Several assembly-line builders have asked us for the same thing: a driverless carrier with a fixed shelf, which they'd deliver as part of their own lines. An operator loads it, picks a station on a touchscreen, and it finds its way there by matching laser scans to a stored map. No tape or rails on the floor. It carries 300 kg, 100 kg on each of three levels, and each level takes three 400 x 300 mm bins, 220 high. Expect bad loading too: with 150 kg all at one end it should still stop and turn. We plan on 200 a year.

The aisles set the size. It has to turn on the spot in 1.6 m, be no wider than 700 mm, and stay under 1.3 m so people can see over it. Keep it under 200 kg empty. It should do 1 m/s fully loaded, climb 2% ramps, and cope with dusty indoor concrete where one wheel may stand 5 mm higher than the rest. One charge lasts an 8-hour shift. The customers' docks are 48 V, 30 A, with two contacts one above the other, 24 mm apart, centred 106 mm above the floor. People walk the same aisles, so it must notice anyone on foot ahead or behind and stop within 0.7 m from 1 m/s. The line builders do the ISO 3691-4 assessment on site, so tell me plainly what it can't see.

Worn tyres and the battery must come out without taking the shelf off, and a dead carrier must be pushable by hand. Our shop does sheet metal, welding, machining, powder coating and final assembly. Around us we have suppliers for castings, mouldings, extrusions, rubber, gears, plastics, heat treatment, plating and circuit boards.

## Design

**What the aisle and the load ask**

I size the drive for 500 kg: 300 kg of load and the 200 kg limit. With 2% rolling resistance (assumed), a 2% ramp and 0.3 m/s² of acceleration, the push is 500 × (9.81 × 0.04 + 0.3) = 346 N. A 1.2 m/s² stop takes 600 N, of which rolling gives about 100 N, so the tyres must hold 500 N.

| Choice | Taken | Rejected, and why |
|---|---|---|
| Running gear | Two drive wheels amidships, four castors | One steered wheel: it turns about a fixed axle. With that axle 410 mm behind the middle, the nose sweeps 2.2 m |
| Keeping grip | Rockers that share the weight | Sprung drive wheels: at friction 0.4 they need 1,250 N, most of an empty carrier's 1,570 N |
| Motors | Lengthwise, on right-angle gearboxes | In line with the axle: there are 420 mm between the gearbox seats, and two 150 mm motors leave 60 mm for each reducer |
| Deck | 8 mm aluminium, 17 kg | 5 mm steel, 30 kg |
| Cover | Rolled and welded sheet | Moulding: a 1.3 m tool for 200 a year |

**Rockers instead of springs**

Each swing arm has a drive wheel 225 mm behind its pivot and a front castor 185 mm ahead. The rear castors are on the chassis. With the load central, the pivots take 410/635 of the weight and the drive wheels 185/410 of that, about 0.29. Castor trail moves this between 0.27 and 0.31, empty or laden.

The swing of -3 to +2 degrees lets a drive wheel rise 16 mm or sink 11 mm against the castors' plane. Rubber buffers end it both ways.

The 12 mm arm is 58 mm deep at its pivot, less a 32 mm bore. With 760 N on the wheel it sees 760 × 225 / 5,600 mm³ = 31 MPa in upright bending. Twist from the wheel, 39 mm outboard, side loads and weld fatigue are still to be worked out. Gearbox seat and pivot bore are machined in one set-up, so axle and pivot are parallel. Two bronze bushes on a 16 mm pin carry up to 1,630 N at rest, or 3 MPa.

**Drive**

| Per wheel | Needed | Available |
|---|---|---|
| Ramp and acceleration | 346 × 0.08 / 2 = 14 N m | 1.27 × 20 × 0.9 = 23 N m |
| Quick stop | 20 N m | 68 N m peak |
| Gearbox | 23 N m, 68 peak | 44 N m, 88 peak |
| Speed | 119 rpm at 1 m/s | 150 rpm, 1.26 m/s |
| Holding on a 2% ramp | 4 N m | 40 N m from the brake |
| Outer 6005 bearing, without side load | 760 × 75/24 = 2.4 kN | 11 kN dynamic |

The wheel is 160 x 40 mm polyurethane on iron. Each castor carries under 1,000 N at rest on a flat floor, against a rating of 2,450 N. If one rear castor hangs free, the other takes up to 1,840 N with the load central. Crowned treads reduce scrub in a spot turn.

**A slot for the scanners**

The deck stands on six tubes above a recessed neck. That leaves a slot from 202 to 267 mm above the floor, with a scanner at each end. Each sees about 220 degrees before the neck blocks it. Three screws level each scanner.

Two foam bumpers with tape switches back the scanners up, with four stop buttons. The relay starts a controlled stop at once, and takes torque and brake supply away at standstill.

**Shelf and column**

Posts and rails are 35 mm square tube. The clear space between posts is 1,080 x 530 mm, and three bins need 900 x 400. Upper trays have 45 mm lips on all four sides. With an open rear, bins could slide off when it brakes in reverse; the price is lifting them over the lip. The top tray's floor is 1,077 mm up, so its bins end at 1,297 mm; 25 mm higher, they would miss the limit by 22 mm. Three hat sections stiffen each 1.5 mm tray. The column's head leans back 15 degrees, with the screen centred 944 mm above the floor.

**Making 200 a year**

Sheet and tube need no product-specific press tools. Only the bumper has a mould, and one shape serves both ends.

| Pieces | Material | Process |
|---|---|---|
| Floor, beams, bulkheads, cheeks | S235, 4 mm | Laser; floor tapped, beams folded |
| Tapped pads, lugs, support caps | S235, 8 mm | Laser, tapped |
| Posts, rails, deck supports, wells | S235 tube | Sawn; some drilled |
| Skirts, guards, service box, battery pan, door and strap | DC01, 1.5 and 2 mm | Laser; folded or rolled as needed |
| Cover, neck, trays, stiffeners, caps, well floors, column, screen surround | DC01, 1.5 mm; stop doubler 3 mm | Laser; folded or rolled as needed |
| Scanner stands, plates | S235, 3 mm | Laser; stands folded |
| Swing arms | S235, 12 mm | Laser, milled |
| Pivot blocks | S235 flat bar | Sawn, drilled, reamed |
| Pivot bosses; pins | S235; C45 | Turned; pins hardened and ground |
| Wheel spacers, caps | 11SMnPb30 | Turned |
| Electrical tray, screen clamp | Galvanised DX51D | Laser, folded |
| Deck | 6061-T6, 8 mm | Laser, countersunk |
| Rub strips | EPDM | Cut, set warm |
| Bumpers; battery pad | Foam | Moulded; die-cut |
| Lenses | Acrylic | Laser |
| I/O board | FR4 | Etched, assembled |

Bought: motors, gearboxes, wheels, castors, bushes, buffers, battery, drives, computer, scanners, screen, switchgear and fasteners.

**Power and cables**

Mean draw is estimated at 140 W, so a shift takes 1,120 Wh of the battery's 48 × 30 = 1,440 Wh. Long leads follow the side beams through saddles and grommets. Motor leads hang in loops, so a rocker can drop before it is unplugged. Plugs part the column's and the cover's leads; the antenna's unscrews. There are no hoses.

**Assembly and service**

1. Weld and coat chassis, cover, shelf and column.
2. Build each rocker on the bench and fit it from below.
3. Fit electrics, scanners and bumpers, then lower the cover.
4. Bolt the shelf to the deck and the column to the shelf, then screw the deck down.
5. Slide in the battery and close its door.

For a tyre, raise the chassis and remove four M8 screws; the whole rocker drops through the floor. The battery slides out sideways behind four M4 screws. A separate small battery releases the brakes on a dead carrier.

**Check against the brief**

| Target | Verdict |
|---|---|
| 300 kg on three levels | To be tested; chassis stress estimated at 30 MPa |
| Three bins a level | Met; the lowest opening is 290 mm high |
| Turn in 1.6 m | Met; swept circle under 1.39 m |
| Width 700, height 1,300 mm | Met without bins; 613 and 1,120 mm. With bins on the top level it is 1,297 mm high; whether shelf, castor and bin tolerances fit in the last 3 mm has to be worked out |
| Under 200 kg | To be tested; estimated at 160 kg |
| 1 m/s, 2% ramp | Met by calculation |
| Find stations by laser scans | To be tested, as is picking them on the touchscreen |
| Dusty concrete | To be tested; the gearboxes are sealed, the rockers' bushes are not |
| One wheel 5 mm high | Travel met: 5 mm against 16 up and 11 down. A rear castor may hang free and shift load from one drive wheel to the other; the grip left for a quick stop has to be worked out |
| 8 hours | To be tested; 78% of the battery by estimate |
| Dock | Met if the dock reaches 15 mm in over the bumper, which the customers must be asked; 48 V, 30 A, contacts 24 mm apart at 106 mm |
| Notice people ahead and behind | To be tested |
| Stop within 0.7 m | To be tested; 0.42 m braking at 1.2 m/s² plus 0.2 m for an assumed 0.2 s reaction, 0.62 m in all |
| 150 kg at one end | Missed: at the rear, the drive wheels are expected to slip in a spot turn; the castors must stand further out at both ends to load them more, how far to be worked out, for reverse stops too |
| Tyres and battery out with shelf on | Met; four M8 screws free each rocker or rear castor from below, and the 200 mm wide battery has a 212 mm doorway |
| Pushable when dead | To be tested; about 100 N of rolling resistance when laden, plus gearbox drag |
| 200 a year | Processes suit it; not costed |

**What to tell the line builders**

- The scan plane passes over a person lying on the floor, and the neck hides both flanks. Bumpers stand only 23 mm proud, far less than a stopping distance. Spot turns are therefore held to 0.3 m/s at the corners. The scanners must go lower, and to opposite corners, to cover floor and flanks; how low has to be worked out together with the castors, which move toward the same corners, and costs room for electrics. Nor do the scanners see what overhangs their plane, such as a table top or raised forks, which the shelf or column can hit; a sensor for that has to be chosen and placed.
- With 150 kg on the front half, the rear castors are estimated to lift at 1.6 m/s², and down a 2% ramp at 1.6 − 0.2 = 1.4. The quick stop is therefore set to 1.2 m/s²; at 1.5 they would lift on the ramp. On brakes alone the chassis still nods onto its buffers and the skirt scuffs. Weaker brakes can't cure the nod: down that ramp a full load needs 500 kg × 1 m/s² = 500 N to stop in the 0.5 m left after the reaction, while 310 kg laden at the front nods at 310 × 1.4 = 430 N. So the front buffers must end the nod before the skirt touches, yet let a drive wheel sink 5 mm; their height has to be worked out.
- The quick stop needs friction of about 0.4 on the level with the load central, and more down a ramp or in reverse with the load at the rear. A slippery floor lengthens it; all to be tested on dust.
- Empty, it should stand a 300 N sideways push on the top tray, but not much more: 1,570 N × 0.21 m of half-width / 1.1 m of height = 300 N. That is above the 250 N usual for floor-standing equipment, but rests on the estimated weight, so it is to be tested.
- Bins must be lifted over a 35 mm rail on the lowest level, and over 45 mm lips on the others.
- The computer and fused taps need the shelf off.

**Not yet in the model below**

- For safety, release waits for scanners, a sensor for overhangs, front buffers and the castors' places.
- For the brief, it waits for the castors' places and the customers' word on their docks.

design.py (build123d, millimetres) builds the pieces and their assembly, and ends with product, the parts list, where each made piece names the folder of its shop programs. Its other words: bodies: what moves as one, the first standing still; joins: how the copies of a body hold; joints: a tree, each at 0 in the pose drawn; stops: copies that meet at the end of a range; couples: gears, screws, belts and cables; rolls: how it runs on the floor; cables: drawn only; order: each copy with the way it comes from, and how far; show: about six seconds of the product at work; along: threaded on before the wire is fixed; carries: the load of its use; yearly: how many are made in a year; spec: the ratings, loads, sizes and flows of such a product; drives: what moves each axis; tools: tool points with their payload. Part 1 of 3:

FILE: design.py
"""Laser SLAM shelf-carrying AGV for 300 kg. The front is toward -x, the robot's left toward -y."""

from functools import cache
from math import acos, cos, degrees, radians, sin, sqrt, tan

from build123d import *


SIDES = (-1, 1)  # left and right, or front and rear
SHEET, PLATE, BLOCK = 1.5, 4, 8  # covers and trays; chassis; tapped pads and lugs
CLEAR = {3: 3.4, 4: 4.5, 5: 5.5, 6: 6.6, 8: 9}  # clearance holes to ISO 273
PITCH = {3: 0.5, 4: 0.7, 5: 0.8, 6: 1, 8: 1.25, 12: 1, 19: 1, 22: 1}
SUNK_HEAD = 2.24  # head of an ISO 10642 screw, in diameters
CLINCH = {3: (4.2, 4.2, 8), 4: (5.4, 7.9, 2), 6: (8.75, 11, 4)}  # hole, body, height
LEAD_IN = 0.5  # chamfer of bores and shaft ends
BUTTON_HOLE, BUTTON_KEY = 22.5, (3.3, 13.05)  # panel hole to IEC 60947-5-1, and its notch against turning: width, reach
BUTTON_H, BUSH_HOLE = 25, 12.5  # a stop button over its panel; hole for a unit with an M12 bush

# Body in plan: each end is a flat, a bow, a short link and a corner
BODY_L, BODY_W = 1310, 600
END_FLAT = 100  # a flat in the bowed end seats the panel units
END_R, END_BOW, CORNER_R = 750, 13, 85
END_LINK = ((BODY_W - END_FLAT) / 2 - CORNER_R - (END_R - CORNER_R) * sin(radians(END_BOW))) / cos(radians(END_BOW))
CORNER_X = BODY_L / 2 - END_R + (END_R - CORNER_R) * cos(radians(END_BOW)) - END_LINK * sin(radians(END_BOW))

# Skirt, rub strip, bumper and cover
GROUND, COVER_TOP = 20, 202  # the skirt runs low and hides the wheels
FLOOR_TOP, COVER_SEAT = GROUND + PLATE, COVER_TOP - SHEET
SEAM_LOW, SEAM_HIGH, SEAM_RISE = 60, 147, 155  # the cover's lower edge climbs over SEAM_RISE to the middle
STRIP_T, STRIP_H = 3, 16
SKIRT_T, SKIRT_LIP = 2, 8  # the skirt reaches up inside the cover and guides it
BUMPER_OUT, BUMPER_R, BUMPER_CORNER, BUMPER_EDGE, BUMPER_END, BUMPER_SIDE = 23, 850, 25, 6, 575, 1
BUMPER_H = SEAM_LOW - STRIP_H - GROUND
TAPE_T, TAPE_H, TAPE_PLAY, TAPE_Z = 4, 14, 1, 29  # tape switch behind each bumper
TAPE_END, TAPE_ROOM = BUMPER_END + 6, TAPE_Z - GROUND + TAPE_H / 2 + TAPE_PLAY  # it runs round both corners to that x; height of its room
TAPE_LEAD_Y, TAPE_LEAD_HOLE, TAPE_SLEEVE = 85, 7, (6, 8)  # its lead leaves in a moulded sleeve: across, long
NECK_L, NECK_W, NECK_R, NECK_GAP, NECK_LEDGE = 1040, 470, 60, 2, 20
COVER_SCREWS_X, FLANGE_SCREW_Y, COVER_TAB = (-360, -120, 120, 360), 177, 32  # inside the neck
SCANNER_X, SCANNER_WELL, SCANNER_WELL_R = 593, 90, 15
GAUGE_Z, GAUGE_FACE, GAUGE_HOLE = 176, (58, 30), (54, 26)
SWITCH_Z, SWITCH_WELL, KNOB_D = 106, 62, 52
STOP_X, STOP_Z, WELL_D, WELL_DEPTH = -485, 113, 60, 17  # the crown stands out by more than its stroke of 4, and fingers reach the rim
LAMP_Z, LAMP_START, LAMP_END = 150, 3, 1  # the slit starts so far past the bow, and ends so far past the corner
LENS_T, LENS_DEPTH, LENS_PLAY, LED_T = 6, 12, 0.8, 3
ANTENNA_AT = (590, 170)
CHARGE_PLATE, CHARGE_SCREW_Y = (92, 46, 8), 36  # on the rear skirt
SERVICE_Z, SERVICE_BOX, SERVICE_SINK = 88, (143, 73, 22), 23  # in the rear skirt: a stop button on the left, a sunk panel on the right
BREAKERS_AT, INLET_AT, RELEASE_AT = (-48, -22), 12, 48  # along that panel: main and charging breaker, charging inlet, brake release
DOORWAY, DOOR, DOOR_SCREWS = (212, 126), (264, 109), (244, 60)  # battery door in the right side: width and top of its opening, plate, screws
DOOR_Z = GROUND + 1 + DOOR[1] / 2

# Deck and shelf
DECK_TOP, DECK_T = 275, 8
DECK_SEAT = DECK_TOP - DECK_T
DECK_SCREWS = [(x, side * 180) for x in (-440, 0, 440) for side in SIDES]
SHELF_L, SHELF_W, SHELF_TOP = 1150, 600, 1120  # bins 220 high on the top tray stay under 1300
TUBE, TUBE_WALL, TUBE_R = 35, 1.5, 3
POST_X, POST_Y = (SHELF_L - TUBE) / 2, (SHELF_W - TUBE) / 2
POST_L, LONG_RAIL_L, END_RAIL_L = SHELF_TOP - SHEET - DECK_TOP, SHELF_L - 2 * TUBE, SHELF_W - 2 * TUBE
LIP_H, TRAY_PLAY = 45, 0.5
TIERS = (635, SHELF_TOP - LIP_H)
RAILS_Z = (DECK_TOP + TUBE / 2, *(z - TUBE / 2 for z in TIERS))
STIFFENERS_X, HAT = (-280, 0, 280), (74, 40, 25)  # hat sections under the trays: brim, crown, depth
SHELF_SCREWS_X, RIVET_NUT_D, VENT_D, VENT_AT, ACCESS_D = (-480, -160, 160, 480), 11, 4, 60, 13
LOOSE = {6: 7.5, 8: 10}  # wide holes, where screws go into a weldment

# Column
COLUMN_W, COLUMN_D, COLUMN_R, COLUMN_RETURN = 270, 55.5, 15, 28
COLUMN_X = -SHELF_L / 2 - SHEET - COLUMN_D
KNEE_Z, LEAN, HEAD_L, FOOT_GAP = 850, 15, 194, 1  # the head passes under the top rail
COLUMN_H = KNEE_Z - DECK_TOP
MITRE, KNEE_GAP = tan(radians(LEAN / 2)), 0.35  # the weld's root gap at the face; it closes toward the back
KNEE_CUT = MITRE - KNEE_GAP / 2 / COLUMN_D
COLUMN_STOP_Z, SPEAKER_Z = 800 - DECK_TOP, 542 - DECK_TOP
DOUBLER = (230, 60, 3)  # behind the stop button, for a blow of the palm
GRILLE_RINGS, GRILLE_PITCH, GRILLE_HOLE = 6, 6, 3
SLIT_L, SLIT_W, SLIT_OFFSET, SLIT_LENS = 135, 5, 144, (20, 150, 3)
SCREEN_AT, SURROUND, SCREEN_FACE, SCREEN_HOLE, SCREEN_GLASS = 97, (236, 168), (204, 146), (192, 138), (154, 86)
SCREEN_DEPTH, BEZEL_T, VESA, SCREEN_PORTS = 30, 3, 75, (60, 72)  # VESA 75 holes behind the screen, and sockets in its lower edge
GASKET_FREE, GASKET_FITTED = 3, 2  # foam under the bezel
BEZEL_TOP = SHEET + GASKET_FITTED + BEZEL_T
COLUMN_SCREW_Y, BACK_SCREWS_Z, HEAD_SCREW_AT = 119, (165, 495), 150
RESET_X, RESET_D = 34, 19  # reset button in the column's right side
SOCKET_Y, SOCKET, SOCKET_FOOT, SOCKET_SCREWS, SOCKET_SCREWS_Z, SPEAKER_SCREWS = 65, (46, 48, 72), 2, 28, 50, 50
PLUG, PLUG_IN = (30, 40, 44), 12  # the plug goes up through the deck, so far into the column's socket
PLUG_X, DECK_SLOT, NECK_NOTCH = COLUMN_X + COLUMN_D - SOCKET[0] / 2, (36, 48), (48, 20)  # way of the column's cables
COVER_SOCKET_Y = -120  # the mouth of a second such socket, inside the neck, where the cover's leads end

# Chassis
BEAM_Y, BEAM_END, BEAM_FLANGE = 201, 462, 46  # outer face of a side beam
BULKHEAD_X, PIVOT_BULKHEAD_X = 315, -236  # inner faces
BULKHEAD_TOP, BULKHEAD_DIP, BULKHEAD_EAR = 190, (260, 85), (110, 265)  # the dip's width and sill; the height where an ear begins to narrow, and its y at the top
GROMMET_Y, GROMMET_Z, GROMMET_HOLE, BATTERY_GROMMET_Y = 170, 162, 44, 235
SADDLES_X, SADDLE, SADDLE_HOLE = (-150, 40, 230), (10, 46, 42), 6.4  # cable saddles on the beams' webs
WELD_GAP, NOSE_Z = 0.2, 150  # a beam's front end clears the castor that rocks under it
SUPPORT, SUPPORT_WALL = 30, 2
SUPPORT_L = DECK_SEAT - BLOCK - COVER_SEAT
CASTOR_X, CASTOR_Y, CASTOR_H, CASTOR_D, CASTOR_W, TRAIL = 410, 200, 128, 100, 30, 35
CASTOR_PLATE, CASTOR_HOLES, CASTOR_WELL, PAD_W = (100, 85, 4), (80, 60), 178, 96
CASTOR_TREAD, CASTOR_CROWN = 8, 3  # the tread's thickness, and its fall toward the edges
PAD_TOP = CASTOR_H + BLOCK
GUARD_R, GUARD_H, GUARD_ARC = 89.5, 101, 205  # a splash guard round each castor's well
LUG, LUG_REACH = (27, 30), 15

# Drive unit
# Each swing arm is a rocker, with a drive wheel behind its pivot and a front castor ahead of it; the rear castors are on the chassis.
# So the drive wheels carry three tenths of the weight, empty or laden, and keep their grip on an uneven floor.
# The pivots are the chassis's front support: they lie so far ahead that the rear castors stay down in a quick stop with only the front of the shelf laden.
WHEEL_D, WHEEL_W, TRACK, TREAD, RIM_RIB = 160, 40, 510, 12, (6, 2)
AXLE_Z = WHEEL_D / 2
PIVOT_X, PIVOT_Z, BUMP, DROOP = -225, 55, 3, 2  # the arm's swing: against the castors' plane the drive wheel rises 16 and sinks 11
ARM_T, ARM_HUB_R, ARM_EYE_R, ARM_TOP, ARM_ROOM = 12, 46, 29, 158, 7
ARM_WAIST, ARM_KNEE, ARM_SHOULDER, ARM_TIP = (-250, -135), -262, -325, -445  # x of its corners
ARM_Y, ARM_PAD = BEAM_Y + LUG_REACH, (90, 104)
GEARBOX_Y = ARM_Y - ARM_T / 2
PIN_D, PIN_PLAY, PIN_HEAD, CLIP = 16, 0.04, (22, 3), (12, 23, 1.3)  # H8/f7; E-clip to DIN 6799
BOSS_D, BOSS_PLAY, BOSS_SHOULDER, BOSS_L, BOSS_OUT = 32, 0.03, 38, 60, 32  # its shoulder lies on the arm, and it stands so far out from there
BUSH_D, BUSH_L, BUSH_FLANGE, END_PLAY = 20, 16, (24, 2), 0.5
BOSS_Y = ARM_Y + ARM_T / 2 + BOSS_OUT - BOSS_L / 2
PIVOT_BLOCK, BLOCK_RISE, BLOCK_SCREWS = (95, 20, 60), 40, 40  # from the pin up to the seat; pitch of the screws
BLOCK_NOSE, BLOCK_SCREWS_AT, BLOCK_RELIEF = 20, 45, 2  # from the pin to the front end, and back to the middle of the screws; gap under the bulkhead
BLOCK_PITCH = BOSS_L + 2 * (BUSH_FLANGE[1] + END_PLAY) + PIVOT_BLOCK[1]
PIVOT_SEAT, PIVOT_PAD_END, PIVOT_PAD_W = PIVOT_Z + BLOCK_RISE, -142, 120
PIN_GRIP = BLOCK_PITCH + PIVOT_BLOCK[1] + END_PLAY
PIN_L, CLIP_GROOVE, CENTRE_HOLE = PIN_GRIP + 6, CLIP[2] + 0.1, 3
FLOOR_ROOM = 8  # round what goes in through the floor
PIVOT_WELL_X, PIVOT_WELL_Y = PIVOT_X - BLOCK_NOSE - FLOOR_ROOM, (BOSS_Y - PIN_L / 2 - FLOOR_ROOM, BOSS_Y + PIN_L / 2 + PIN_HEAD[1])  # front end and sides of the pivot's room
GEARBOX_D, GEARBOX_PILOT, BOLT_CIRCLE, INPUT_AT, MOTOR_FACE = 80, 60, 70, 110, 70
PLANET_RATIO, BEVEL_RATIO = 10, 2
SHAFT_D, SHOULDER, KEY, HUB_CAP = 20, 6, (6, 32), (34, 6)  # key to DIN 6885 A
HUB_AT = (TRACK - WHEEL_W) / 2 - GEARBOX_Y
BEARING, BEARINGS_AT = (25, 47, 12), (-12, -36)  # 6005
MOTOR_W, MOTOR_PILOT, MOTOR_SHAFT, MOTOR_FLANGE, MOTOR_KEY = 60, 50, 14, 8, (5, 16, 16)  # key: width, length, place
MOTOR_L, BRAKE_L, ENCODER_L, MOTOR_LEAD = 95, 32, 23, (12, 38)  # leads: off the middle, above the axis
MOTOR_NM, MOTOR_PEAK_NM, MOTOR_RPM, GEARBOX_YIELD = 1.27, 3.8, 3000, 0.9
BUFFER = (25, 15)
AXLE_HIGH = PIVOT_Z - PIVOT_X * sin(radians(BUMP)) + (AXLE_Z - PIVOT_Z) * cos(radians(BUMP))
ARM_HIGH = PIVOT_Z + (ARM_TOP - PIVOT_Z) / cos(radians(DROOP)) + (CASTOR_X + BUFFER[0] / 2 + PIVOT_X) * tan(radians(DROOP))
BUFFER_SEATS = [(0, AXLE_HIGH + ARM_HUB_R + BUFFER[1]), (-CASTOR_X, ARM_HIGH + BUFFER[1])]  # x and z, over the axle and over the castor

# Electrics
BATTERY_X, BATTERY, PAN_H, PAN_STOP, PAN_PLAY = 203, (200, 400, 96), 88, 22, 2  # the pack slides through both beams, and out by its door
BATTERY_Z = FLOOR_TOP + SHEET
STRAP, STRAP_T, STRAP_Z, BATTERY_PAD, PAD_FITTED, PAD_R = (160, 30), 2, 45, (30, 140, 12), 8, 5
TRAY_X, TRAY_W, TRAY_T, TRAY_LIP, STANDOFF_L = (-225, 88), 290, 2, 14, 130
TRAY_TOP = FLOOR_TOP + STANDOFF_L + TRAY_T
STANDOFFS = [(x, side * y) for x, y in ((-200, 40), (72, 110)) for side in SIDES]
SERVO_X, SERVO_Y, SERVO, SERVO_HOLES, FOOT_T = -140, 100, (116, 80, 35), (128, 64), 3
BOARD_X, BOARD, BOARD_R, BOARD_HOLES = 8, (100, 130, 1.6), 3, (90, 120)
IO_SOCKETS = {"supply": (-41, -45), "brake supply": (-41, -29), "left brake": (-41, -14), "right brake": (-41, 0), "left lamp": (-41, 14), "right lamp": (-41, 28),
              "column": (-41, 45), "computer": (41, 15), "drives": (41, 35), "brake release": (-20, -29)}
BOARD_Z = FLOOR_TOP + STANDOFF_L + CLINCH[3][2]
STAND_X, STAND_T, STAND_TOP, STAND_FOOT, STAND_SHELF, STAND_SCREW = 626, 3, 151, (56, 132), (82, 92), (34, 56)
LEVEL_SCREWS, LEVEL_PAD, LEVEL_GAP = [(-14, -37), (-14, 37), (39, 0)], (12, 10), 8  # the pads are squeezed to the gap
SCANNER, SCANNER_HOOD, SCANNER_SCREWS, SCANNER_SOCKET = (60, 60, 34), (60, 52), 36, (12, 10, 14)  # M12 sockets: across, long, off the middle
SCANNER_Z = STAND_TOP + LEVEL_GAP + STAND_T
RAIL_W, RAIL_H, RAIL_END = 35, 7.5, 7  # top-hat rail to EN 60715; its screws sit so far from the ends
MAIN_RAIL, CHARGING_RAIL = (-400, 0, 296), (546, -140, 80)  # x, y, length
RAIL_TOP = FLOOR_TOP + RAIL_H
PLUS_X, MINUS_X, CONTACTOR_X, PRECHARGE_X, CONVERTER_X, RESERVE_X, RELAY_X = -510, -480, -446, -415, -386, -346, -299
END_STOP, END_STOPS = (8, 45, 28), [(-529, MAIN_RAIL[1]), (-271, MAIN_RAIL[1]), (523, CHARGING_RAIL[1]), (569, CHARGING_RAIL[1])]
TERMINAL, CONTACTOR, PRECHARGE, CONVERTER, RESERVE, RELAY = (28, 66, 50), (36, 86, 50), (22.5, 90, 70), (32, 124, 102), (45, 90, 100), (45, 110, 100)
PORT, PORT_PITCH, SERVO_ROWS = (16, 14, 6), (30, 24), (11, 27)  # a sunk, keyed socket; their grid on the computer; heights of a drive's two rows
COMPUTER_AT, COMPUTER, COMPUTER_HOLES = (432, 30), (170, 60, 120), (186, 40)
CLIENT_AT, CLIENT, CLIENT_HOLES = (432, -55), (110, 32, 90), 126

UP = (Align.CENTER, Align.CENTER, Align.MIN)
DOWN = (Align.CENTER, Align.CENTER, Align.MAX)
CUT = Mode.SUBTRACT


def grid(pitches, about=(0, 0)):
    """The four corners of a hole pattern."""
    return [(about[0] + i * pitches[0] / 2, about[1] + k * pitches[1] / 2) for i in SIDES for k in SIDES]


def aimed(at, way, across=None):
    """A place whose z points along way."""
    return Plane(origin=at, x_dir=across, z_dir=way).location


def turned(*outline):
    """A half section (radius, z), to be revolved about Z."""
    with BuildSketch(Plane.XZ) as section:
        with BuildLine():
            Polyline(*outline, close=True)
        make_face()
    return section.sketch


def folded(plane, points, thickness, radius=None):
    """The section of a folded sheet, from the corners of its middle line and the inner bend radius."""
    inner = radius or [thickness] * (len(points) - 2)
    with BuildLine() as line:
        FilletPolyline(*points, radius=[r + thickness / 2 for r in inner])
    middle = line.wire()
    skins = [middle.offset_2d(thickness / 2, side=side, closed=False) for side in (Side.LEFT, Side.RIGHT)]
    ends = [Edge.make_line(*(min(skin @ 0, skin @ 1, key=lambda p: (p - tip).length) for skin in skins)) for tip in (middle @ 0, middle @ 1)]
    return plane * Face(Wire([*skins[0].edges(), *skins[1].edges(), *ends]))


@cache
def plan(inset=0):
    """The body's outline, drawn in by inset."""
    end, side = BODY_L / 2 - inset, BODY_W / 2 - inset
    with BuildSketch() as outline:
        with BuildLine():
            flat = Line((end, 0), (end, END_FLAT / 2))
            bow = JernArc(flat @ 1, flat % 1, END_R - inset, END_BOW)
            link = PolarLine(bow @ 1, END_LINK, 90 + END_BOW)
            corner = JernArc(link @ 1, link % 1, CORNER_R - inset, 90 - END_BOW)
            Polyline(corner @ 1, (0, side), (0, 0), (end, 0))
        make_face()
        mirror(about=Plane.XZ)
        mirror(about=Plane.YZ)
    return outline.sketch


def band(inset, thickness):
    """A wall in plan, all round the body."""
    return plan(inset) - plan(inset + thickness)


def seam_field(end, below, above, low=None, high=None):
    """One end of the body in side view, from the seam less below (or from low) to the seam plus above (or to high)."""
    far = end * BODY_L
    seam = [(0, SEAM_HIGH), (far, SEAM_HIGH)] if end > 0 else [(0, SEAM_HIGH), (-SEAM_RISE, SEAM_LOW), (far, SEAM_LOW)]
    lower = [(0, low), (far, low)] if low else [(x, z - below) for x, z in seam]
    upper = [(0, high), (far, high)] if high else [(x, z + above) for x, z in seam]
    with BuildSketch(Plane.XZ) as field:
        with BuildLine():
            Polyline(*lower, *reversed(upper), close=True)
        make_face()
    return field.sketch


def lamp_sector(more=0):
    """The stretch of the right front corner that a lamp slit takes, longer by more at each end."""
    ray = Vector(-cos(radians(END_BOW)), sin(radians(END_BOW)))
    centre = Vector(END_R - BODY_L / 2, END_FLAT / 2) + Vector(ray.Y, -ray.X) * (LAMP_START - more)
    stop = more - CORNER_X + LAMP_END
    with BuildSketch() as sector:
        with BuildLine():
            Polyline(centre + ray * (END_R - 30), (stop, BODY_W / 2 - 40), (stop, BODY_W), (-BODY_L, BODY_W), centre + ray * (END_R + 40), close=True)
        make_face()
    return sector.sketch


def button_hole():
    """The hole of a 22 mm panel unit, with its notch toward +y."""
    with BuildSketch() as hole:
        Circle(BUTTON_HOLE / 2)
        Rectangle(*BUTTON_KEY, align=(Align.CENTER, Align.MIN))
    return hole.sketch


def upright(plane_x):
    """A plane across the robot at that x: its x is the robot's y, its y is up."""
    return Plane.YZ.offset(plane_x)


def on_bow(side, sunk):
    """A place that faces out of the middle of the rear skirt's left or right bow, so far under its skin."""
    return Pos(BODY_L / 2 - END_R, side * END_FLAT / 2, SERVICE_Z) * Rot(0, 0, side * END_BOW / 2) * upright(END_R - STRIP_T - sunk).location


# ---------------------------------------------------------------- skirt, bumpers and cover
# Skirt, strip, wall and neck are each rolled in two halves that meet amidships

def make_front_skirt():
    with BuildPart() as skirt:
        extrude(band(STRIP_T, SKIRT_T), COVER_TOP)
        extrude(seam_field(-1, 0, SKIRT_LIP, low=GROUND), BODY_W, both=True, mode=Mode.INTERSECT)
        with BuildSketch(upright(-CORNER_X)):
            with Locations((TAPE_LEAD_Y, TAPE_Z)):
                Circle(TAPE_LEAD_HOLE / 2)  # lead of the tape switch
        extrude(amount=-BODY_W, mode=CUT)
    return skirt.part


def make_rear_skirt():
    with BuildPart() as skirt:
        extrude(band(STRIP_T, SKIRT_T), COVER_TOP)
        extrude(seam_field(1, 0, SKIRT_LIP, low=GROUND), BODY_W, both=True, mode=Mode.INTERSECT)
        with BuildSketch(upright(CORNER_X)):  # tape switch lead, charging lead and two clinch nuts
            with Locations((-TAPE_LEAD_Y, TAPE_Z)):
                Circle(TAPE_LEAD_HOLE / 2)
            with Locations((0, SWITCH_Z)):
                Circle(BUTTON_HOLE / 2)
                with GridLocations(2 * CHARGE_SCREW_Y, 0, 2, 1):
                    Circle(CLINCH[4][0] / 2)
        extrude(amount=BODY_W, mode=CUT)
        with BuildSketch(Plane.XZ):  # the battery's doorway and the clinch nuts of its door
            with Locations((BATTERY_X, DOORWAY[1])):
                RectangleRounded(DOORWAY[0], DOORWAY[1], 2, align=(Align.CENTER, Align.MAX))
            with Locations(*grid(DOOR_SCREWS, (BATTERY_X, DOOR_Z))):
                Circle(CLINCH[4][0] / 2)
        extrude(amount=-BODY_W, mode=CUT)
        with Locations(on_bow(-1, 0)):  # the rear stop button
            Cylinder(WELL_D / 2, WELL_DEPTH, mode=CUT)
        with Locations(on_bow(1, 0)):  # the service panel
            Box(SERVICE_BOX[0] + 2 * WELD_GAP, SERVICE_BOX[1] + 2 * WELD_GAP, SERVICE_BOX[2], mode=CUT)
    return skirt.part


def make_service_box():
    """Its lips are welded into the rear skirt, and the units stand on its floor, out of harm's way."""
    (long, short), floor, rim = ((v - SHEET) / 2 for v in SERVICE_BOX[:2]), -SHEET / 2, SERVICE_BOX[2]
    with BuildPart() as box:
        extrude(folded(Plane.YZ, [(-short, rim), (-short, floor), (short, floor), (short, rim)], SHEET), long - 3, both=True)
        extrude(folded(Plane.XZ, [(-long, rim), (-long, floor), (long, floor), (long, rim)], SHEET), short - 3, both=True)
        with BuildSketch():
            with Locations(*[(x, 0) for x in BREAKERS_AT]):
                Circle(BUSH_HOLE / 2)
            with Locations((INLET_AT, 0), (RELEASE_AT, 0)):
                add(button_hole())
        extrude(amount=-SHEET, mode=CUT)
    return box.part


def make_battery_door():
    """It lies on the skirt, under the rub strip."""
    with BuildPart() as door:
        with BuildSketch():
            RectangleRounded(*DOOR, 6)
        extrude(amount=SHEET)
        with Locations(*grid(DOOR_SCREWS)):
            Hole(CLEAR[4] / 2 + 0.5)
    return door.part


def rub_strip(end):
    """Rubber on the skirt: it seats the cover's lower edge and keeps dirt out of the seam."""
    with BuildPart() as strip:
        extrude(band(0, STRIP_T), COVER_TOP)
        extrude(seam_field(end, STRIP_H, 0), BODY_W, both=True, mode=Mode.INTERSECT)
    return strip.part


def make_front_rub_strip():
    return rub_strip(-1)


def make_rear_rub_strip():
    return rub_strip(1)


def make_bumper():
    """Integral-skin foam, drawn at the rear; it squeezes the tape switch in its back."""
    tip, half = BODY_L / 2 + BUMPER_OUT, BODY_W / 2 + BUMPER_SIDE
    with BuildPart() as bumper:
        with BuildSketch() as nose:
            with BuildLine():
                shoulder = tip - BUMPER_R + sqrt(BUMPER_R ** 2 - half ** 2)
                bow = ThreePointArc((shoulder, -half), (tip, 0), (shoulder, half))
                Polyline(bow @ 1, (0, half), (0, -half), bow @ 0)
            make_face()
            fillet(nose.vertices().group_by(Axis.X)[-1], BUMPER_CORNER)
        extrude(amount=BUMPER_H)
        fillet(bumper.edges().group_by(Axis.Z)[-1].filter_by(lambda e: e.center().X > 1), BUMPER_EDGE)
        split(bisect_by=upright(BUMPER_END))
        extrude(plan(STRIP_T), BUMPER_H, mode=CUT)
        with BuildSketch():  # room of the tape switch
            add(plan(STRIP_T - TAPE_T - TAPE_PLAY))
            split(bisect_by=upright(TAPE_END - TAPE_PLAY))
        extrude(amount=TAPE_ROOM, mode=CUT)
    return bumper.part


def make_tape_switch():
    with BuildPart() as tape:
        extrude(band(STRIP_T - TAPE_T, TAPE_T), TAPE_H / 2, both=True)
        split(bisect_by=upright(TAPE_END))
        with Locations(aimed((BODY_L / 2 - STRIP_T, -TAPE_LEAD_Y, 0), (-1, 0, 0))):
            Cylinder(TAPE_SLEEVE[0] / 2, TAPE_SLEEVE[1], align=UP)
    return tape.part


def make_front_cover():
    with BuildPart() as wall:
        extrude(band(0, SHEET), COVER_TOP)
        extrude(seam_field(-1, 0, 0, high=COVER_SEAT), BODY_W, both=True, mode=Mode.INTERSECT)
        with BuildSketch(upright(-CORNER_X)):
            with Locations((0, GAUGE_Z)):
                Rectangle(*GAUGE_HOLE)
            with Locations((0, SWITCH_Z)):
                RectangleRounded(SWITCH_WELL, SWITCH_WELL, TUBE_R)
        extrude(amount=-BODY_W, mode=CUT)
        with BuildSketch(Plane.XZ):
            with Locations((STOP_X, STOP_Z)):
                Circle(WELL_D / 2)
        extrude(amount=BODY_W, both=True, mode=CUT)
        with BuildSketch(Plane.XY.offset(LAMP_Z)):
            add(lamp_sector())
            mirror(about=Plane.XZ)
        extrude(amount=(LENS_T + LENS_PLAY) / 2, both=True, mode=CUT)
    return wall.part


def make_rear_cover():
    with BuildPart() as wall:
        extrude(band(0, SHEET), COVER_TOP)
        extrude(seam_field(1, 0, 0, high=COVER_SEAT), BODY_W, both=True, mode=Mode.INTERSECT)
    return wall.part


def make_cover_top():
    with BuildPart() as top:
        with BuildSketch() as outline:
            add(plan())
            RectangleRounded(NECK_L - 2 * NECK_LEDGE, NECK_W - 2 * NECK_LEDGE, NECK_R - NECK_LEDGE, mode=CUT)
            reach = NECK_W / 2 - FLANGE_SCREW_Y
            with Locations(*[(x, side * (FLANGE_SCREW_Y + reach / 2)) for x in COVER_SCREWS_X for side in SIDES]):
                SlotCenterToCenter(reach, COVER_TAB, rotation=90)  # tabs that lie on the side beams
            fillet(outline.vertices().filter_by(lambda v: abs(abs(v.Y) + NECK_LEDGE - NECK_W / 2) < 0.01 and abs(v.X) < max(COVER_SCREWS_X) + COVER_TAB), 15)
            with Locations(*[(x, side * FLANGE_SCREW_Y) for x in COVER_SCREWS_X for side in SIDES]):
                Circle(LOOSE[6] / 2, mode=CUT)
            with GridLocations(2 * SCANNER_X, 0, 2, 1):
                RectangleRounded(SCANNER_WELL, SCANNER_WELL, SCANNER_WELL_R, mode=CUT)
            with Locations(ANTENNA_AT):
                Circle(BUSH_HOLE / 2, mode=CUT)
        extrude(amount=SHEET)
    return top.part


NECK_H = DECK_SEAT - NECK_GAP - COVER_TOP


def neck_half(notched):
    """Half of the recessed wall behind the scan slot, drawn at the front."""
    end, side = (SHEET - NECK_L) / 2, (NECK_W - SHEET) / 2
    with BuildPart() as neck:
        extrude(folded(Plane.XY, [(0, -side), (end, -side), (end, side), (0, side)], SHEET, [NECK_R - SHEET] * 2), NECK_H, dir=(0, 0, 1))
        if notched:
            with BuildSketch(upright(0)):
                with Locations((SOCKET_Y, NECK_H)):
                    RectangleRounded(NECK_NOTCH[0], 2 * NECK_NOTCH[1], 6)
                with Locations((COVER_SOCKET_Y + SOCKET_SCREWS_Z - SOCKET_FOOT, NECK_H / 2)), GridLocations(0, SOCKET_SCREWS, 1, 2):
                    Circle(CLEAR[4] / 2)  # screws of the cover's socket
            extrude(amount=-NECK_L, mode=CUT)
    return neck.part


def make_front_neck():
    return neck_half(True)


def make_rear_neck():
    return neck_half(False)


def make_stop_well():
    with BuildPart() as well:
        Cylinder(WELL_D / 2 + SHEET, WELL_DEPTH, align=UP)
        Hole(WELL_D / 2)
    return well.part


def make_stop_well_floor():
    with BuildPart() as floor:
        Cylinder(WELL_D / 2 + 3, SHEET, align=DOWN)
        extrude(button_hole(), -SHEET, mode=CUT)
    return floor.part


def make_corner_lens():
    """A light guide whose edge fills the slit; its ears are bonded inside the cover."""
    with BuildPart() as lens:
        extrude((band(0, LENS_DEPTH) & lamp_sector(-2)) + (band(SHEET, LENS_DEPTH - SHEET) & lamp_sector(15)), LENS_T / 2, both=True)
    return lens.part


def make_corner_lamp():
    with BuildPart() as lamp:
        extrude(band(LENS_DEPTH, LED_T) & lamp_sector(10), 4, both=True)
    return lamp.part


# ---------------------------------------------------------------- deck and shelf

def make_deck():
    with BuildPart() as deck:
        with BuildSketch():
            add(plan())
            with Locations(*[(x, side * POST_Y) for x in SHELF_SCREWS_X for side in SIDES]):
                Circle(LOOSE[8] / 2, mode=CUT)
            with Locations((PLUG_X, SOCKET_Y)):
                RectangleRounded(*DECK_SLOT, 5, mode=CUT)
        extrude(amount=-DECK_T)
        with Locations(*DECK_SCREWS):
            CounterSinkHole(CLEAR[8] / 2, SUNK_HEAD * 8 / 2, counter_sink_angle=90)
    return deck.part


def square_tube(plane, size, wall, radius):
    with BuildSketch(plane) as section:
        RectangleRounded(size, size, radius)
        RectangleRounded(size - 2 * wall, size - 2 * wall, radius - wall, mode=CUT)
    return section.sketch


def shelf_rail(length, below=((VENT_AT, VENT_D),), through=()):
    """A rail along x. below: (x, d) of holes in its underside; through: x of screw holes, with room for the head in the other wall."""
    with BuildPart() as rail:
        extrude(square_tube(Plane.YZ, TUBE, TUBE_WALL, TUBE_R), length / 2, both=True)
        for x, d in below:
            with Locations((x, 0, 0)):
                Cylinder(d / 2, TUBE, align=DOWN, mode=CUT)
        for x in through:
            with Locations((x, 0, 0)):
                Cylinder(LOOSE[6] / 2, TUBE, rotation=(90, 0, 0), mode=CUT)
                Cylinder(ACCESS_D / 2, TUBE, rotation=(90, 0, 0), align=UP, mode=CUT)
    return rail.part


def make_post():
    with BuildPart() as post:
        extrude(square_tube(Plane.XY, TUBE, TUBE_WALL, TUBE_R), POST_L)
    return post.part


def make_post_cap():
    with BuildPart() as cap:
        with BuildSketch():
            RectangleRounded(TUBE, TUBE, TUBE_R)
        extrude(amount=SHEET)
    return cap.part


def make_long_rail():
    return shelf_rail(LONG_RAIL_L)


def make_bottom_rail():
    return shelf_rail(LONG_RAIL_L, below=[(x, RIVET_NUT_D) for x in SHELF_SCREWS_X])


def make_end_rail():
    return shelf_rail(END_RAIL_L)


def make_column_rail():
    return shelf_rail(END_RAIL_L, below=(), through=[side * COLUMN_SCREW_Y for side in SIDES])


def make_tray():
    """Lips all round keep the bins on, whichever way it brakes."""
    long, short = LONG_RAIL_L / 2 - TRAY_PLAY, END_RAIL_L / 2 - TRAY_PLAY
    side, front, floor = (SHELF_W - SHEET) / 2, (SHEET - SHELF_L) / 2, SHEET / 2
    with BuildPart() as tray:
        extrude(folded(Plane.YZ, [(-side, LIP_H), (-side, floor), (side, floor), (side, LIP_H)], SHEET), long, both=True)
        extrude(folded(Plane.XZ, [(front, LIP_H), (front, floor), (-front, floor), (-front, LIP_H)], SHEET), short, both=True)
    return tray.part


def make_tray_stiffener():
    brim, crown, top, low = HAT[0] / 2, (HAT[1] - SHEET) / 2, -SHEET / 2, SHEET / 2 - HAT[2]
    with BuildPart() as hat:
        extrude(folded(Plane.XZ, [(-brim, top), (-crown, top), (-crown, low), (crown, low), (crown, top), (brim, top)], SHEET), END_RAIL_L / 2, both=True)
    return hat.part


# ---------------------------------------------------------------- column: x runs back from its face, z up along it

def column_section():
    face, back, side, tip = SHEET / 2, COLUMN_D - SHEET / 2, (COLUMN_W - SHEET) / 2, COLUMN_W / 2 - COLUMN_RETURN
    corners = [(back, -tip), (back, -side), (face, -side), (face, side), (back, side), (back, tip)]
    return folded(Plane.XY, corners, SHEET, [SHEET, COLUMN_R - SHEET, COLUMN_R - SHEET, SHEET])


def make_column_shell():
    with BuildPart() as shell:
        extrude(Pos(0, 0, FOOT_GAP) * column_section(), COLUMN_H, dir=(0, 0, 1))
        split(bisect_by=Plane((0, 0, COLUMN_H - KNEE_GAP / 2), z_dir=(KNEE_CUT, 0, 1)), keep=Keep.BOTTOM)
        with BuildSketch(Plane.YZ):
            with Locations((0, COLUMN_STOP_Z)):
                add(button_hole())
            with Locations((0, SPEAKER_Z)):
                Circle(GRILLE_HOLE / 2)
                for ring in range(1, GRILLE_RINGS + 1):
                    with PolarLocations(ring * GRILLE_PITCH, 6 * ring):
                        Circle(GRILLE_HOLE / 2)
                with GridLocations(0, 2 * SLIT_OFFSET, 1, 2):
                    SlotOverall(SLIT_L, SLIT_W, rotation=90)
        extrude(amount=SHEET, mode=CUT)
        with BuildSketch(upright(COLUMN_D)):
            for thread, heights in ((6, [z - DECK_TOP for z in RAILS_Z[:2]]), (4, BACK_SCREWS_Z)):
                with Locations(*[(side * COLUMN_SCREW_Y, z) for z in heights for side in SIDES]):
                    Circle(CLINCH[thread][0] / 2)
        extrude(amount=-SHEET, mode=CUT)
        with Locations(aimed((RESET_X, COLUMN_W / 2, COLUMN_STOP_Z), (0, 1, 0))):
            Hole(RESET_D / 2 + 0.25, SHEET)
    return shell.part


def make_stop_doubler():
    with BuildPart() as doubler:
        with BuildSketch():
            RectangleRounded(*DOUBLER[:2], 5)
            add(button_hole(), mode=CUT)
        extrude(amount=-DOUBLER[2])
    return doubler.part


def make_column_head():
    with BuildPart() as head:
        extrude(column_section(), HEAD_L, dir=(0, 0, 1))
        split(bisect_by=Plane((0, 0, KNEE_GAP / 2), z_dir=(-KNEE_CUT, 0, 1)))
        with BuildSketch(Plane.YZ):
            with Locations((0, SCREEN_AT)):
                RectangleRounded(*SCREEN_HOLE, 2)
        extrude(amount=SHEET, mode=CUT)
        with BuildSketch(upright(COLUMN_D)):
            with Locations(*[(side * COLUMN_SCREW_Y, HEAD_SCREW_AT) for side in SIDES]):
                Circle(CLINCH[4][0] / 2)
        extrude(amount=-SHEET, mode=CUT)
    return head.part


def make_column_cap():
    with BuildPart() as cap:
        with BuildSketch() as outline:
            Rectangle(COLUMN_D, COLUMN_W, align=(Align.MIN, Align.CENTER))
            fillet(outline.vertices().group_by(Axis.X)[0], COLUMN_R)
            fillet(outline.vertices().group_by(Axis.X)[-1], 2 * SHEET)
        extrude(amount=SHEET)
    return cap.part


HEAD = Pos(0, 0, COLUMN_H) * Rot(0, LEAN, 0)  # the leaning head on the upright shell


def make_column_back():
    middle = COLUMN_D + SHEET / 2
    top = (HEAD * Pos(middle, 0, HEAD_L)).position
    with BuildPart() as back:
        extrude(folded(Plane.XZ, [(middle, FOOT_GAP), (middle, COLUMN_H - middle * MITRE), (top.X, top.Z)], SHEET), COLUMN_W / 2 - 2 * SHEET, both=True)
        with BuildSketch(upright(COLUMN_D)):
            with Locations(*[(side * COLUMN_SCREW_Y, z - DECK_TOP) for z in RAILS_Z[:2] for side in SIDES]):
                Circle(LOOSE[6] / 2)
            with Locations(*[(side * COLUMN_SCREW_Y, z) for z in BACK_SCREWS_Z for side in SIDES],
                           *[(side * SPEAKER_SCREWS / 2, SPEAKER_Z) for side in SIDES],
                           *[(SOCKET_Y + side * SOCKET_SCREWS / 2, SOCKET_SCREWS_Z) for side in SIDES]):
                Circle(CLEAR[4] / 2)
        extrude(amount=SHEET, mode=CUT)
        with Locations(*[HEAD * aimed((middle, side * COLUMN_SCREW_Y, HEAD_SCREW_AT), (1, 0, 0)) for side in SIDES]):
            Hole(CLEAR[4] / 2 + 0.25, SHEET)
    return back.part


def make_screen_surround():
    with BuildPart() as surround:
        with BuildSketch():
            RectangleRounded(*SURROUND, 4)
            RectangleRounded(*SCREEN_HOLE, 2, mode=CUT)
        extrude(amount=SHEET)
    return surround.part


def make_screen_clamp():
    """A stirrup behind the screen: its legs bear on the head, and its screws draw the bezel down on its gasket."""
    side, web = SCREEN_HOLE[0] / 2 + 4, -SCREEN_DEPTH - SHEET / 2
    with BuildPart() as clamp:
        extrude(folded(Plane.XZ, [(-side, -SHEET), (-side, web), (side, web), (side, -SHEET)], SHEET), VESA / 2 + 12, both=True)
        with GridLocations(VESA, VESA, 2, 2):
            Hole(CLEAR[4] / 2)
    return clamp.part


def make_column_lens():
    with BuildPart() as lens:
        with BuildSketch():
            RectangleRounded(*SLIT_LENS[:2], 3)
        extrude(amount=-SLIT_LENS[2])
    return lens.part


# ---------------------------------------------------------------- chassis

STAND_SCREWS = [(end * (STAND_X - STAND_SCREW[0]), side * STAND_SCREW[1]) for end in SIDES for side in SIDES]
RAIL_HOLES = [(x + end * (length / 2 - RAIL_END), y) for x, y, length in (MAIN_RAIL, CHARGING_RAIL) for end in SIDES]
CLIENT_SCREWS = [(CLIENT_AT[0] + end * CLIENT_HOLES / 2, CLIENT_AT[1]) for end in SIDES]
FLOOR_TAPS = [*STAND_SCREWS, *RAIL_HOLES, *grid(COMPUTER_HOLES, COMPUTER_AT), *CLIENT_SCREWS]
CASTORS = grid((2 * CASTOR_X, 2 * CASTOR_Y))
ARM_CASTOR_HOLES = grid(CASTOR_HOLES[::-1])  # on an arm the castor's plate lies crosswise, which keeps its screws off the weld
BLOCK_HOLES = grid((BLOCK_SCREWS, BLOCK_PITCH), (BLOCK_SCREWS_AT, 0))
BOLTS = grid((BOLT_CIRCLE / sqrt(2),) * 2)
MOTOR_Y = GEARBOX_Y - INPUT_AT
MOTOR_END = MOTOR_FACE + MOTOR_L + BRAKE_L + ENCODER_L


def make_floor_plate():
    """Castors and drive units go in from below, through its openings."""
    room = FLOOR_ROOM
    with BuildSketch() as opening:
        for x0, x1, y0, y1 in ((-WHEEL_D / 2 - room, WHEEL_D / 2 + room, ARM_Y, (TRACK + WHEEL_W) / 2 + room),
                               (-CASTOR_X, ARM_HUB_R + room, ARM_Y - ARM_T / 2 - ARM_ROOM, ARM_Y + ARM_T / 2 + ARM_ROOM),
                               (PIVOT_WELL_X, PIVOT_PAD_END, *PIVOT_WELL_Y),
                               (-GEARBOX_D / 2 - room, GEARBOX_D / 2 + room, MOTOR_Y - GEARBOX_D / 2 - room, ARM_Y),
                               (-MOTOR_END - room, 0, MOTOR_Y - MOTOR_W / 2 - room, MOTOR_Y + MOTOR_W / 2 + room)):
            with Locations(((x0 + x1) / 2, (y0 + y1) / 2)):
                Rectangle(x1 - x0, y1 - y0)
        fillet(opening.vertices(), 2.5)
        mirror(about=Plane.XZ)
    with BuildPart() as floor:
        with BuildSketch():
            add(plan(STRIP_T + SKIRT_T + WELD_GAP))
            add(opening.sketch, mode=CUT)
            with Locations(*CASTORS):
                Circle(CASTOR_WELL / 2, mode=CUT)
            with Locations((BATTERY_X, 0)):
                RectangleRounded(BATTERY[0] - 50, BATTERY[1] - 20, 20, mode=CUT)
        extrude(amount=PLATE)
        with Locations(*FLOOR_TAPS):
            Hole(4 / 2)
        with Locations(*STANDOFFS):
            Hole(CLEAR[6] / 2)
    return floor.part


def make_right_beam():
    """It stands on the pivot's pad and on the rear castor's, and arches over the gearbox and the battery."""
    web, flange, arch = BEAM_Y - PLATE / 2, COVER_SEAT - PLATE / 2, GEARBOX_D + 16
    slot, pad, bay = PIVOT_BULKHEAD_X + WELD_GAP, PIVOT_PAD_END + WELD_GAP, BATTERY_X - DOORWAY[0] / 2
    with BuildPart() as beam:
        extrude(folded(Plane.YZ, [(web, FLOOR_TOP), (web, flange), (BEAM_Y - BEAM_FLANGE, flange)], PLATE), BEAM_END, both=True)
        with BuildSketch(Plane.XZ) as openings:
            for x0, x1, top in ((-BEAM_END, -BULKHEAD_X, NOSE_Z), (slot - PLATE - 2 * WELD_GAP, slot, PAD_TOP), (slot, pad, PIVOT_SEAT + BLOCK),
                                (PIVOT_WELL_X, slot, PIVOT_SEAT), (bay, BULKHEAD_X, DOORWAY[1]), (BULKHEAD_X - WELD_GAP, BEAM_END, PAD_TOP)):
                with Locations((x0, 0)):
                    Rectangle(x1 - x0, top, align=Align.MIN)
            fillet(openings.vertices().filter_by(lambda v: (round(v.X), round(v.Y)) == (-BULKHEAD_X, NOSE_Z)), 20)
            fillet(openings.vertices().filter_by(lambda v: (round(v.X), round(v.Y)) in ((PIVOT_WELL_X, PIVOT_SEAT), (bay, DOORWAY[1]))), 4)
            SlotCenterToCenter(2 * AXLE_HIGH, arch, rotation=90)
            with Locations(*[(x, GROMMET_Z) for x in SADDLES_X]):
                Circle(SADDLE_HOLE / 2)
        extrude(amount=-BODY_W, mode=CUT)
        with Locations(*[(x, FLANGE_SCREW_Y, COVER_SEAT) for x in COVER_SCREWS_X]):
            Hole(CLINCH[6][0] / 2, PLATE)
    return beam.part


def make_left_beam():
    with BuildPart() as beam:
        add(make_right_beam())
        mirror(about=Plane.XZ, mode=Mode.REPLACE)
    return beam.part


def bulkhead_outline():
    """Drawn flat: x across the robot, y up. The side beams drop into its two slots."""
    half, (ear, shoulder) = BODY_W / 2 - 10, BULKHEAD_EAR
    with BuildSketch() as outline:
        Polygon((-half, FLOOR_TOP), (half, FLOOR_TOP), (half, ear), (shoulder, BULKHEAD_TOP), (-shoulder, BULKHEAD_TOP), (-half, ear), align=None)
        with Locations((0, BULKHEAD_TOP)):
            RectangleRounded(BULKHEAD_DIP[0], 2 * (BULKHEAD_TOP - BULKHEAD_DIP[1]), 30, mode=CUT)
            with GridLocations(2 * BEAM_Y - PLATE, 0, 2, 1):
                Rectangle(PLATE + 2 * WELD_GAP, 2 * (BULKHEAD_TOP - PAD_TOP + WELD_GAP), mode=CUT)
        with Locations((0, GROMMET_Z)), GridLocations(2 * GROMMET_Y, 0, 2, 1):
            Circle(GROMMET_HOLE / 2, mode=CUT)
    return outline.sketch


def make_bulkhead():
    with BuildPart() as bulkhead:
        extrude(bulkhead_outline(), PLATE / 2, both=True)
        with Locations((BATTERY_GROMMET_Y, GROMMET_Z)):
            Hole(GROMMET_HOLE / 2)
    return bulkhead.part


def make_pivot_bulkhead():
    """It ties the two pivots' pads together; the arms and the blocks' front ends pass under it."""
    with BuildPart() as bulkhead:
        with BuildSketch():
            add(bulkhead_outline())
            with GridLocations(sum(PIVOT_WELL_Y), 0, 2, 1):
                RectangleRounded(PIVOT_WELL_Y[1] - PIVOT_WELL_Y[0], 2 * (PIVOT_SEAT + BLOCK_RELIEF), 6, mode=CUT)
        extrude(amount=PLATE / 2, both=True)
    return bulkhead.part


def make_castor_pad():
    """About the swivel; its -x edge meets the bulkhead."""
    with BuildPart() as pad:
        with BuildSketch() as outline:
            with Locations((BULKHEAD_X + PLATE - CASTOR_X, 0)):
                Rectangle(BEAM_END - BULKHEAD_X - PLATE, PAD_W, align=(Align.MIN, Align.CENTER))
            fillet(outline.vertices().group_by(Axis.X)[-1], 6)
        extrude(amount=BLOCK)
        with Locations(*grid(CASTOR_HOLES)):
            Hole(8 / 2)
    return pad.part


def make_castor_guard():
    """About the swivel, with its middle toward +x; it stands between the tyre and the electrics."""
    with BuildPart() as guard:
        with BuildSketch(Plane.XZ.rotated((0, 0, -GUARD_ARC / 2))):
            with Locations((GUARD_R, 0)):
                Rectangle(SHEET, GUARD_H, align=Align.MIN)
        revolve(revolution_arc=GUARD_ARC)
    return guard.part


def make_pivot_pad():
    """About the middle of the pivot; its -x edge meets the bulkhead, and both blocks seat on its underside."""
    with BuildPart() as pad:
        with BuildSketch() as outline:
            with Locations((PIVOT_BULKHEAD_X - PIVOT_X, 0)):
                Rectangle(PIVOT_PAD_END - PIVOT_BULKHEAD_X, PIVOT_PAD_W, align=(Align.MIN, Align.CENTER))
            fillet(outline.vertices().group_by(Axis.X)[-1], 6)
        extrude(amount=BLOCK)
        with Locations(*BLOCK_HOLES):
            Hole(8 / 2)
    return pad.part


def make_pivot_cheek():
    """From its foot at the bulkhead. It props the pad's outer edge, and so takes the twist of a side blow on the wheel."""
    with BuildPart() as cheek:
        Box(PIVOT_PAD_END - PIVOT_BULKHEAD_X, PIVOT_SEAT + BLOCK - FLOOR_TOP, PLATE, align=(Align.MIN, Align.MIN, Align.CENTER))
    return cheek.part


def make_lug():
    """Two on each side, for the buffers."""
    with BuildPart() as lug:
        with BuildSketch() as outline:
            Rectangle(*LUG, align=(Align.MIN, Align.CENTER))
            fillet(outline.vertices().group_by(Axis.X)[-1], 8)
        extrude(amount=BLOCK / 2, both=True)
        with Locations((LUG_REACH, 0)):
            Hole(8 / 2)
    return lug.part


def make_deck_support():
    with BuildPart() as support:
        extrude(square_tube(Plane.XY, SUPPORT, SUPPORT_WALL, 2 * SUPPORT_WALL), SUPPORT_L)
    return support.part


def make_support_cap():
    with BuildPart() as cap:
        with BuildSketch():
            RectangleRounded(SUPPORT, SUPPORT, 2 * SUPPORT_WALL)
        extrude(amount=-BLOCK)
        Hole(8 / 2)
    return cap.part


def make_battery_pan():
    """A channel from the door to a stop; its walls keep the tyres' spray off the plugs."""
    side, floor, stop, mouth = BATTERY[0] / 2 + PAN_PLAY + SHEET / 2, SHEET / 2, -(BATTERY[1] + SHEET) / 2, BODY_W / 2 - 8
    with BuildPart() as pan:
        extrude(folded(Plane.XZ.offset(-mouth), [(-side, PAN_H), (-side, floor), (side, floor), (side, PAN_H)], SHEET), mouth - stop - 4, dir=(0, -1, 0))
        extrude(folded(Plane.YZ, [(stop, PAN_STOP), (stop, floor), (0, floor)], SHEET), side - 4, both=True)
    return pan.part


STRAP_REACH = BODY_W / 2 - STRIP_T - BATTERY[1] / 2 - PAD_FITTED


def make_battery_strap():
    """A stirrup on the door, whose foam pad holds the battery against its stop."""
    side, floor = (STRAP[0] - STRAP_T) / 2, STRAP_T / 2
    with BuildPart() as strap:
        extrude(folded(Plane.XZ, [(-side, STRAP_REACH), (-side, floor), (side, floor), (side, STRAP_REACH)], STRAP_T), STRAP[1] / 2, both=True)
    return strap.part


def make_battery_pad():
    with BuildPart() as pad:
        with BuildSketch():
            RectangleRounded(*BATTERY_PAD[:2], PAD_R)
        extrude(amount=-BATTERY_PAD[2])
    return pad.part


SERVO_SCREWS = [p for side in SIDES for p in grid(SERVO_HOLES, (SERVO_X, side * SERVO_Y))]
BOARD_SUPPORTS = grid(BOARD_HOLES)
BOARD_SCREWS = [(BOARD_X + x, y) for x, y in BOARD_SUPPORTS]


def make_electrical_tray():
    side, floor = (TRAY_W - TRAY_T) / 2, -TRAY_T / 2
    with BuildPart() as tray:
        extrude(folded(upright(TRAY_X[0]), [(-side, -TRAY_LIP), (-side, floor), (side, floor), (side, -TRAY_LIP)], TRAY_T), TRAY_X[1] - TRAY_X[0], dir=(1, 0, 0))
        for d, places in ((LOOSE[6], STANDOFFS), (CLINCH[4][0], SERVO_SCREWS), (CLINCH[3][0], BOARD_SCREWS)):
            with Locations(*places):
                Hole(d / 2)
    return tray.part

def make_io_board():
    with BuildPart() as board:
        with BuildSketch():
            RectangleRounded(*BOARD[:2], BOARD_R)
        extrude(amount=BOARD[2])
        with Locations(*BOARD_SUPPORTS):
            Hole(3.2 / 2)
    return board.part


def make_scanner_stand():
    """Drawn at the front, where it also holds the main switch; at the rear the charging lead passes that hole."""
    back, foot, shelf = STAND_T / 2 - STAND_X, FLOOR_TOP + STAND_T / 2, STAND_TOP - STAND_T / 2
    wide, narrow = STAND_FOOT[1] / 2, STAND_SHELF[1] / 2
    with BuildPart() as stand:
        extrude(folded(Plane.XZ, [(STAND_FOOT[0] - STAND_X, foot), (back, foot), (back, shelf), (STAND_SHELF[0] - STAND_X, shelf)], STAND_T), wide, both=True)
        with BuildSketch(upright(0)):
            Polygon((narrow, STAND_TOP), (narrow, SWITCH_Z), (wide, SEAM_LOW), (wide, STAND_TOP), align=None)
            mirror(about=Plane.YZ)
        extrude(amount=-BODY_L, mode=CUT)
        with BuildSketch(upright(-STAND_X)):
            with Locations((0, SWITCH_Z)):
                add(button_hole())
        extrude(amount=STAND_T, mode=CUT)
        with Locations(*[(x, y, foot) for x, y in STAND_SCREWS[:2]]):
            Hole(CLEAR[4] / 2 + 0.25, STAND_T)
        with Locations(*[(x - SCANNER_X, y, shelf) for x, y in LEVEL_SCREWS]):
            Hole(CLINCH[4][0] / 2, STAND_T)
    return stand.part


SWITCH_WELL_L = BODY_L / 2 - SHEET - 2 - STAND_X


def make_switch_well():
    with BuildPart() as well:
        extrude(square_tube(Plane.XY, SWITCH_WELL + 2 * SHEET, SHEET, TUBE_R), SWITCH_WELL_L)
    return well.part


def make_scanner_plate():
    """It floats on three rubber pads; three screws level the scan plane."""
    with BuildPart() as plate:
        with BuildSketch():
            with Locations((8, 0)):
                RectangleRounded(STAND_SHELF[0] - 2, STAND_SHELF[1], 6)
        extrude(amount=-STAND_T)
        with Locations(*LEVEL_SCREWS):
            Hole(CLEAR[4] / 2 + 0.25)
        with GridLocations(0, SCANNER_SCREWS, 1, 2):
            Hole(CLEAR[4] / 2)
    return plate.part


# ---------------------------------------------------------------- drive unit: z runs outboard along the axle

PIVOT = (PIVOT_X, PIVOT_Z - AXLE_Z)  # in the arm's plane, from the axle


def hub_tangent(corner, turn):
    """Where a line from that corner touches the arm's hub."""
    ray = Vector(corner)
    return ray.normalized().rotate(Axis.Z, turn * degrees(acos(ARM_HUB_R / ray.length))) * ARM_HUB_R


def make_swing_arm():
    """From the gearbox's seat it dips under the pivot's pad, and climbs over the castor, whose pad is welded into its step."""
    waist, belly, step = PIVOT_Z + ARM_EYE_R, PIVOT_Z - ARM_EYE_R, ARM_PAD[0] / 2 - CASTOR_X
    corners = [(x, z - AXLE_Z) for x, z in ((ARM_WAIST[1], waist), (ARM_WAIST[0], waist), (ARM_SHOULDER, ARM_TOP), (ARM_TIP, ARM_TOP), (ARM_TIP, PAD_TOP),
                                            (step, PAD_TOP), (step, CASTOR_H), (ARM_KNEE, belly), (PIVOT_X, belly))]
    with BuildPart() as arm:
        with BuildSketch() as outline:
            with BuildLine():
                flanks = Polyline(hub_tangent(corners[0], -1), *corners, hub_tangent(corners[-1], 1))
                ThreePointArc(flanks @ 1, (ARM_HUB_R, 0), flanks @ 0)
            make_face()
            fillet(outline.vertices().filter_by(lambda v: round(v.X) in (*ARM_WAIST, ARM_SHOULDER, ARM_KNEE)), 20)
            fillet(outline.vertices().group_by(Axis.X)[0].sort_by(Axis.Y)[-1], 10)
        extrude(amount=ARM_T / 2, both=True)
        Hole(GEARBOX_PILOT / 2)
        with Locations(PIVOT):
            Hole(BOSS_D / 2)
        chamfer(arm.edges().filter_by(GeomType.CIRCLE).filter_by(lambda e: e.is_closed), LEAD_IN)
        with Locations(*BOLTS):
            Hole(CLEAR[6] / 2)
    return arm.part


def make_arm_pad():
    """About the swivel of a front castor."""
    with BuildPart() as pad:
        with BuildSketch():
            RectangleRounded(*ARM_PAD, 6)
        extrude(amount=BLOCK)
        with Locations(*ARM_CASTOR_HOLES):
            Hole(8 / 2)
    return pad.part


def make_pivot_boss():
    """Its spigot and shoulder set it square in the arm, parallel to the axle."""
    with BuildPart() as boss:
        Cylinder((BOSS_D - BOSS_PLAY) / 2, BOSS_L)
        with Locations((0, 0, BOSS_L / 2)):
            Cylinder(BOSS_SHOULDER / 2, BOSS_OUT, align=DOWN)
        Hole(BUSH_D / 2)
        rims = boss.edges().filter_by(GeomType.CIRCLE).group_by(Axis.Z)
        chamfer(rims[0] + rims[-1], LEAD_IN)
    return boss.part


def make_pivot_block():
    """About the pin. A pair is set on the pin at the bench; with their four screws out, the whole rocker drops through the floor."""
    with BuildPart() as block:
        with Locations((PIVOT_BLOCK[0] / 2 - BLOCK_NOSE, 0, BLOCK_RISE)):
            Box(*PIVOT_BLOCK, align=DOWN)
        with Locations(aimed((0, 0, 0), (0, 1, 0))):
            Hole(PIN_D / 2)
        chamfer(block.edges().filter_by(GeomType.CIRCLE), LEAD_IN)
        with Locations((BLOCK_SCREWS_AT, 0)), GridLocations(BLOCK_SCREWS, 0, 2, 1):
            Hole(CLEAR[8] / 2)
    return block.part


def make_pivot_pin():
    """From under its head, toward -z."""
    r, head, groove, tip = (PIN_D - PIN_PLAY) / 2, PIN_HEAD[0] / 2, PIN_GRIP + CLIP_GROOVE, PIN_L
    with BuildPart() as pin:
        revolve(turned((0, PIN_HEAD[1]), (head - LEAD_IN, PIN_HEAD[1]), (head, PIN_HEAD[1] - LEAD_IN), (head, 0), (r, 0), (r, -PIN_GRIP), (CLIP[0] / 2, -PIN_GRIP),
                       (CLIP[0] / 2, -groove), (r, -groove), (r, 1 - tip), (r - 1, -tip), (CENTRE_HOLE * tan(radians(30)), -tip), (0, CENTRE_HOLE - tip)))
    return pin.part


SPACER = (30, SHAFT_D + 0.1, HUB_AT - SHOULDER)


def make_wheel_spacer():
    with BuildPart() as spacer:
        Cylinder(SPACER[0] / 2, SPACER[2], align=UP)
        Hole(SPACER[1] / 2)
        chamfer(spacer.edges().filter_by(GeomType.CIRCLE), LEAD_IN)
    return spacer.part


def make_wheel_cap():
    with BuildPart() as cap:
        Cylinder(HUB_CAP[0] / 2, HUB_CAP[1], align=DOWN)
        chamfer(cap.edges().filter_by(GeomType.CIRCLE).sort_by(Axis.Z)[-1], 1)
        CounterSinkHole(CLEAR[6] / 2, SUNK_HEAD * 6 / 2, counter_sink_angle=90)
    return cap.part


# ---------------------------------------------------------------- bought drive parts

KEY_Z = HUB_AT + WHEEL_W / 2
SHAFT_END = HUB_AT + WHEEL_W - 1
INPUT = aimed((-MOTOR_FACE, 0, -INPUT_AT), (1, 0, 0), (0, 1, 0))  # the motor's face on the gearbox
